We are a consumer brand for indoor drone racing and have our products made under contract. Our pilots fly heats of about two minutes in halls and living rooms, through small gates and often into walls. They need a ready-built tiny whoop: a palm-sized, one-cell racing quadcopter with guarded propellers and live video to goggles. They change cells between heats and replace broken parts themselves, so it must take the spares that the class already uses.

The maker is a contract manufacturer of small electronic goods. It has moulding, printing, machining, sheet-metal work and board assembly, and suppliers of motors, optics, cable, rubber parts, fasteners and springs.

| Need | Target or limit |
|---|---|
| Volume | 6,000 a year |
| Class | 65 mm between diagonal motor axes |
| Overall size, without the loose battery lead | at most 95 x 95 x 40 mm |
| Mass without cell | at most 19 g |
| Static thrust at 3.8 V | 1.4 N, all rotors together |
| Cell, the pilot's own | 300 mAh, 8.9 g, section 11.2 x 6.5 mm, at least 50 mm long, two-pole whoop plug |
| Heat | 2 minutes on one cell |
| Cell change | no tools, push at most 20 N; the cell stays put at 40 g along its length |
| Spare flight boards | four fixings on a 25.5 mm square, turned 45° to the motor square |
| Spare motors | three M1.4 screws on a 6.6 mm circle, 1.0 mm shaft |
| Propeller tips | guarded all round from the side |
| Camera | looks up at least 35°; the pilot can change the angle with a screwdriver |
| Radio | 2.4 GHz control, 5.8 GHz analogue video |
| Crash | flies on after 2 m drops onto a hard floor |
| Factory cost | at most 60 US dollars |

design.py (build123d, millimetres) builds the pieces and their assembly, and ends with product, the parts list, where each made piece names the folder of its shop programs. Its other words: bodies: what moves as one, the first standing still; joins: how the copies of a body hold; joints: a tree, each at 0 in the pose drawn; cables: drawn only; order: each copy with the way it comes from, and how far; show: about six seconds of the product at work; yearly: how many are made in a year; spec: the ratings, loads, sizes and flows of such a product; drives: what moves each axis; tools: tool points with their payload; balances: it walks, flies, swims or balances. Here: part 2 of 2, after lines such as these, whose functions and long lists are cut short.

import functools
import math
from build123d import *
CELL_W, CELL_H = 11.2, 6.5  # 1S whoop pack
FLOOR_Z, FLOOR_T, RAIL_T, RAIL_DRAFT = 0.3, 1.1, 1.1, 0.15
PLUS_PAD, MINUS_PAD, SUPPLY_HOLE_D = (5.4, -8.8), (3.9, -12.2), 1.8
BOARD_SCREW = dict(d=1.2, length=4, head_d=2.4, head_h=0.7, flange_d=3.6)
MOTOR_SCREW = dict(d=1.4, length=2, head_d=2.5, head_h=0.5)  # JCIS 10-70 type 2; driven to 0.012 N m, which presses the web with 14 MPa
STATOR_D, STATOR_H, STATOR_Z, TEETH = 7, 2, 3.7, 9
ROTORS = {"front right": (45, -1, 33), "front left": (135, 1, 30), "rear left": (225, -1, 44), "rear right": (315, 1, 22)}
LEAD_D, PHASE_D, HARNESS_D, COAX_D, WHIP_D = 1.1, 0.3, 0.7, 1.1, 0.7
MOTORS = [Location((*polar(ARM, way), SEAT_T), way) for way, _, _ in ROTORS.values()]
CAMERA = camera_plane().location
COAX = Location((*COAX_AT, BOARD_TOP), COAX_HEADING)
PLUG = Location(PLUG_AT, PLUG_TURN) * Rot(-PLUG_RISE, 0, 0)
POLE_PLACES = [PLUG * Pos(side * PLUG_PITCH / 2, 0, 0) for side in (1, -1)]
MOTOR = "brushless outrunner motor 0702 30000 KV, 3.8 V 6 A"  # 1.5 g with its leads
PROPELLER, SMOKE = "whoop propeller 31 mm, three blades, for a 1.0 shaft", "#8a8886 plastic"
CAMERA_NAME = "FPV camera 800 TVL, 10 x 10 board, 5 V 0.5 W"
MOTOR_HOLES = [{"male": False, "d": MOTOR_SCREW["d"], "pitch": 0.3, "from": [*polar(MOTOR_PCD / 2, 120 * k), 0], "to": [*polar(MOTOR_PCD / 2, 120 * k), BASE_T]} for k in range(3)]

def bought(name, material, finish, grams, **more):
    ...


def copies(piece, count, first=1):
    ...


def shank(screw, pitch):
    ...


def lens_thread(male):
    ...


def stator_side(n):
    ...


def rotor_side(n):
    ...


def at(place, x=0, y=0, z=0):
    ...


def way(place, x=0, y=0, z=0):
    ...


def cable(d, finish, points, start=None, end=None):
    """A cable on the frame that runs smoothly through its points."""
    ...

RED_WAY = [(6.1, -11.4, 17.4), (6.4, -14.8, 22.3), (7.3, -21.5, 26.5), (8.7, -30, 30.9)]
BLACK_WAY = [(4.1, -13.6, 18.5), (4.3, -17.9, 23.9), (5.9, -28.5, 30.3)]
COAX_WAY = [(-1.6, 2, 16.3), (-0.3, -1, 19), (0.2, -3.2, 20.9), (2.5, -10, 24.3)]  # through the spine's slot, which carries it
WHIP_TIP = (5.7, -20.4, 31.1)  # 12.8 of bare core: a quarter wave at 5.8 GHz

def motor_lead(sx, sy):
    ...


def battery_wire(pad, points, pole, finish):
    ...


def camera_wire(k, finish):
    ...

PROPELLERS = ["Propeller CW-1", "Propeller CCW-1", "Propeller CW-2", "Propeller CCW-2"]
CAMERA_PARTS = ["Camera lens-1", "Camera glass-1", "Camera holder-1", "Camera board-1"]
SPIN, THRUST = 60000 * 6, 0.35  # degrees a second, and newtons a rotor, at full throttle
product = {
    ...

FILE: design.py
    "pieces": {
        "Frame": {"folder": "frame", "material": "PP", "finish": "black plastic"},
        "Canopy": {"folder": "canopy", "material": "TPU", "finish": "black plastic"},
        "Flight board": {"folder": "flight_board", "material": "FR4", "finish": "black plastic"},
        "Propeller CCW": bought(f"{PROPELLER}, anticlockwise", "PC", SMOKE, 0.21),
        "Propeller CW": bought(f"{PROPELLER}, clockwise", "PC", SMOKE, 0.21),
        "Motor base": bought(MOTOR, "aluminium 6061-T6", "black paint", 0.2, threads=MOTOR_HOLES),
        "Motor bush": bought(MOTOR, "brass C360", "brass", 0.03),
        "Motor stator": bought(MOTOR, "electrical steel M270-35A", "steel", 0.27),
        "Motor winding": bought(MOTOR, "copper", "copper", 0.33),
        "Motor ring": bought(MOTOR, "steel DC01", "black paint", 0.23),
        "Motor magnet": bought(MOTOR, "neodymium", "nickel", 0.015),
        "Motor cap": bought(MOTOR, "aluminium 6061-T6", "black paint", 0.11),
        "Motor shaft": bought(MOTOR, "stainless steel 420", "steel", 0.085),
        "Motor washer": bought(MOTOR, "stainless steel 304", "steel", 0.003),
        "Motor clip": bought(MOTOR, "stainless spring steel 301", "steel", 0.004),
        "Motor screw": bought("cross-head screw M1.4x2 with locking patch", "steel", "blackened steel", 0.04, threads=shank(MOTOR_SCREW, 0.3)),
        "Grommet": bought("damping grommet 4.4 x 4.4, bore 2.3, for a 3.2 hole in a 1.2 board", "silicone", "black rubber", 0.04),
        "Board screw": bought("cross-head thread-forming screw 1.2x4 with flange", "steel", "blackened steel", 0.07, threads=shank(BOARD_SCREW, -0.4)),
        "Camera lens": bought(CAMERA_NAME, "PC", "black plastic", 0.75, threads=lens_thread(True)),
        "Camera glass": bought(CAMERA_NAME, "glass", "#4a3a52 plastic", 0.03),
        "Camera holder": bought(CAMERA_NAME, "PC", "black plastic", 0.1, threads=lens_thread(False)),
        "Camera board": bought(CAMERA_NAME, "FR4", "#22261c plastic", 0.35),
        "Camera socket": bought("wire-to-board socket, 3 poles at 1.0, side entry", "PA6", "#ece6d8 plastic", 0.05),
        "Camera plug": bought("wire-to-board plug, 3 poles at 1.0, on the camera harness", "PA6", "#ece6d8 plastic", 0.1),
        "Antenna socket": bought("U.FL coaxial socket", "brass C260", "gold", 0.02),
        "Antenna plug": bought("U.FL plug of the 5.8 GHz whip antenna", "brass C260", "gold", 0.06),
        "Battery plug": bought("1S whoop battery plug, 2 poles, 15 A, 30 A in bursts", "PA6", "black plastic", 0.15),
        "Battery contact": bought("1S whoop battery plug, 2 poles, 15 A, 30 A in bursts", "brass C360", "gold", 0.06),
        "Red sleeve": bought("heat-shrink sleeve 2.5 x 6, red", "rubber", "#d8382c plastic", 0.01),
        "Black sleeve": bought("heat-shrink sleeve 2.5 x 6, black", "rubber", "black rubber", 0.01),
    },
    "bodies": {"frame": ["Frame-1"], **{f"{name} rotor": rotor_side(n) + [PROPELLERS[n - 1]] for n, name in enumerate(ROTORS, 1)}},
    "joins": [
        *[[f"Motor shaft-{n}", propeller, "press"] for n, propeller in enumerate(PROPELLERS, 1)],
        ["Camera lens-1", "Canopy-1", "snap"], ["Camera glass-1", "Camera lens-1", "glue"], ["Camera holder-1", "Camera board-1", "glue"],
        ["Camera socket-1", "Flight board-1", "solder"], ["Antenna socket-1", "Flight board-1", "solder"],
        ["Camera plug-1", "Camera socket-1", "press"],
        ["Antenna plug-1", "Antenna socket-1", "press"],
        ["Red sleeve-1", "Battery contact-1", "crimp"], ["Black sleeve-1", "Battery contact-2", "crimp"],  # shrunk on with hot air
    ],
    # The camera's tilt is no joint: the soft canopy bends when another hole of its tail takes the rear screw
    "joints": [{"name": name, "type": "hinge", "on": "frame", "moves": f"{name} rotor", "at": at(place, z=STATOR_Z), "axis": [0, 0, sense]}
               for (name, (_, sense, _)), place in zip(ROTORS.items(), MOTORS)],
    # 0.32 mN m an ampere: 3.6 A held, 6 A at full throttle
    "drives": [{"joint": name, "by": [f"Motor stator-{n}", f"Motor ring-{n}"], "rated": 0.0011, "peak": 0.0019, "speed": SPIN, "brake": False} for n, name in enumerate(ROTORS, 1)],
    "tools": [{"on": "Frame-1", "at": [0, 0, FLOOR_Z + FLOOR_T + CELL_H / 2], "payload_kg": 0.0089}],  # the cradle carries the cell
    "balances": True,
    # Rails, all on the flight board:
    #   VBAT  one cell, 3.0 to 4.35 V, 24 A: battery plug, red and black wire, two transistors against a reversed cell, shunt
    #   +5V   synchronous step-up from VBAT, 0.8 A: camera, video amplifier and +3V3
    #   +3V3  linear regulator on a heat pad, from +5V, 0.4 A: processors, gyro, receiver, video transmitter
    #   +10V  step-up from VBAT, 0.05 A: the twelve gate drivers
    # Motors: each has a processor (U1 to U4) and three half bridges of N-channel transistors on VBAT, each with its gate driver (U20 to U31); its three leads are soldered to pads M1 to M4,
    #   and carry the back-EMF by which the drive finds the rotor. There is no brake and no encoder.
    # Camera: +5V, ground and video by its three-wire harness and plug to J2. Video antenna: coax and U.FL plug to J3. Gyro and control antenna: on the board.
    # Stop: the receiver's disarm command or a lost signal shuts all four drives; pulling the plug isolates them.
    "cables": [
        *[wire for sx in (1, -1) for sy in (1, -1) for wire in motor_lead(sx, sy)],
        battery_wire(PLUS_PAD, RED_WAY, POLE_PLACES[0], "#e0261c plastic"),
        battery_wire(MINUS_PAD, BLACK_WAY, POLE_PLACES[1], "black rubber"),
        *[camera_wire(k, finish) for k, finish in enumerate(("#e0261c plastic", "black rubber", "white plastic"))],
        cable(COAX_D, "black rubber", [at(COAX, 2.9, 0, 1.8), *COAX_WAY], way(COAX, 1)),
        cable(WHIP_D, "#c8c8cc plastic", [COAX_WAY[-1], WHIP_TIP]),
    ],
    "order": [
        {"put": ["Frame-1"]},
        *[{"put": stator_side(n) + rotor_side(n), "from": [0, 0, 1], "travel": 20} for n in range(1, 5)],
        {"put": copies("Motor screw", 12), "from": [0, 0, -1], "travel": 6},
        {"group": "board", "steps": [
            {"put": ["Flight board-1"]},
            {"put": ["Camera socket-1", "Antenna socket-1"], "from": [0, 0, 1], "travel": 5},
            {"put": copies("Grommet", 4), "from": [0, 0, 1], "travel": 6},
            {"put": ["Antenna plug-1"], "from": [0, 0, 1], "travel": 5}]},
        {"put": ["@board"], "from": [0, 0, 1], "travel": 12},  # the motors' leads are then soldered from below
        {"group": "lead", "steps": [{"put": ["Battery plug-1", *copies("Battery contact", 2)]}, *[{"put": [sleeve], "from": way(PLUG, y=1), "travel": 5} for sleeve in ("Red sleeve-1", "Black sleeve-1")]]},
        {"put": ["@lead"], "from": way(PLUG, y=-1), "travel": 10},  # its wires are soldered in on the bench, and it comes with the board
        {"put": ["Board screw-2"], "from": [0, 0, 1], "travel": 5},  # home on its post, while nothing stands over it
        {"group": "head", "steps": [{"put": ["Canopy-1"]}, {"put": CAMERA_PARTS, "from": way(CAMERA, z=-1), "travel": 10}]},
        {"put": ["@head"], "path": [[0, 4.5, 0], [0, 0, 12]]},  # the chin's fork slides under that screw's flange
        {"put": ["Camera plug-1"], "from": [-1, 0, 0], "travel": 6},
        {"put": ["Board screw-1", "Board screw-3", "Board screw-4"], "from": [0, 0, 1], "travel": 5},
        {"put": PROPELLERS, "from": [0, 0, 1], "travel": 8},
    ],
    "show": [
        {"move": {name: 360 for name in ROTORS}, "seconds": 1.5},
        {"move": {name: 2520 for name in ROTORS}, "seconds": 2.5, "steady": True},
        {"move": {name: 3960 if name.startswith("front") else 4680 for name in ROTORS}, "seconds": 2, "steady": True},
    ],
    "spec": {"grams": 16.5, "volts": 3.8, "loads": [{"on": propeller, "newtons": THRUST, "way": [0, 0, 1]} for propeller in PROPELLERS]},
}
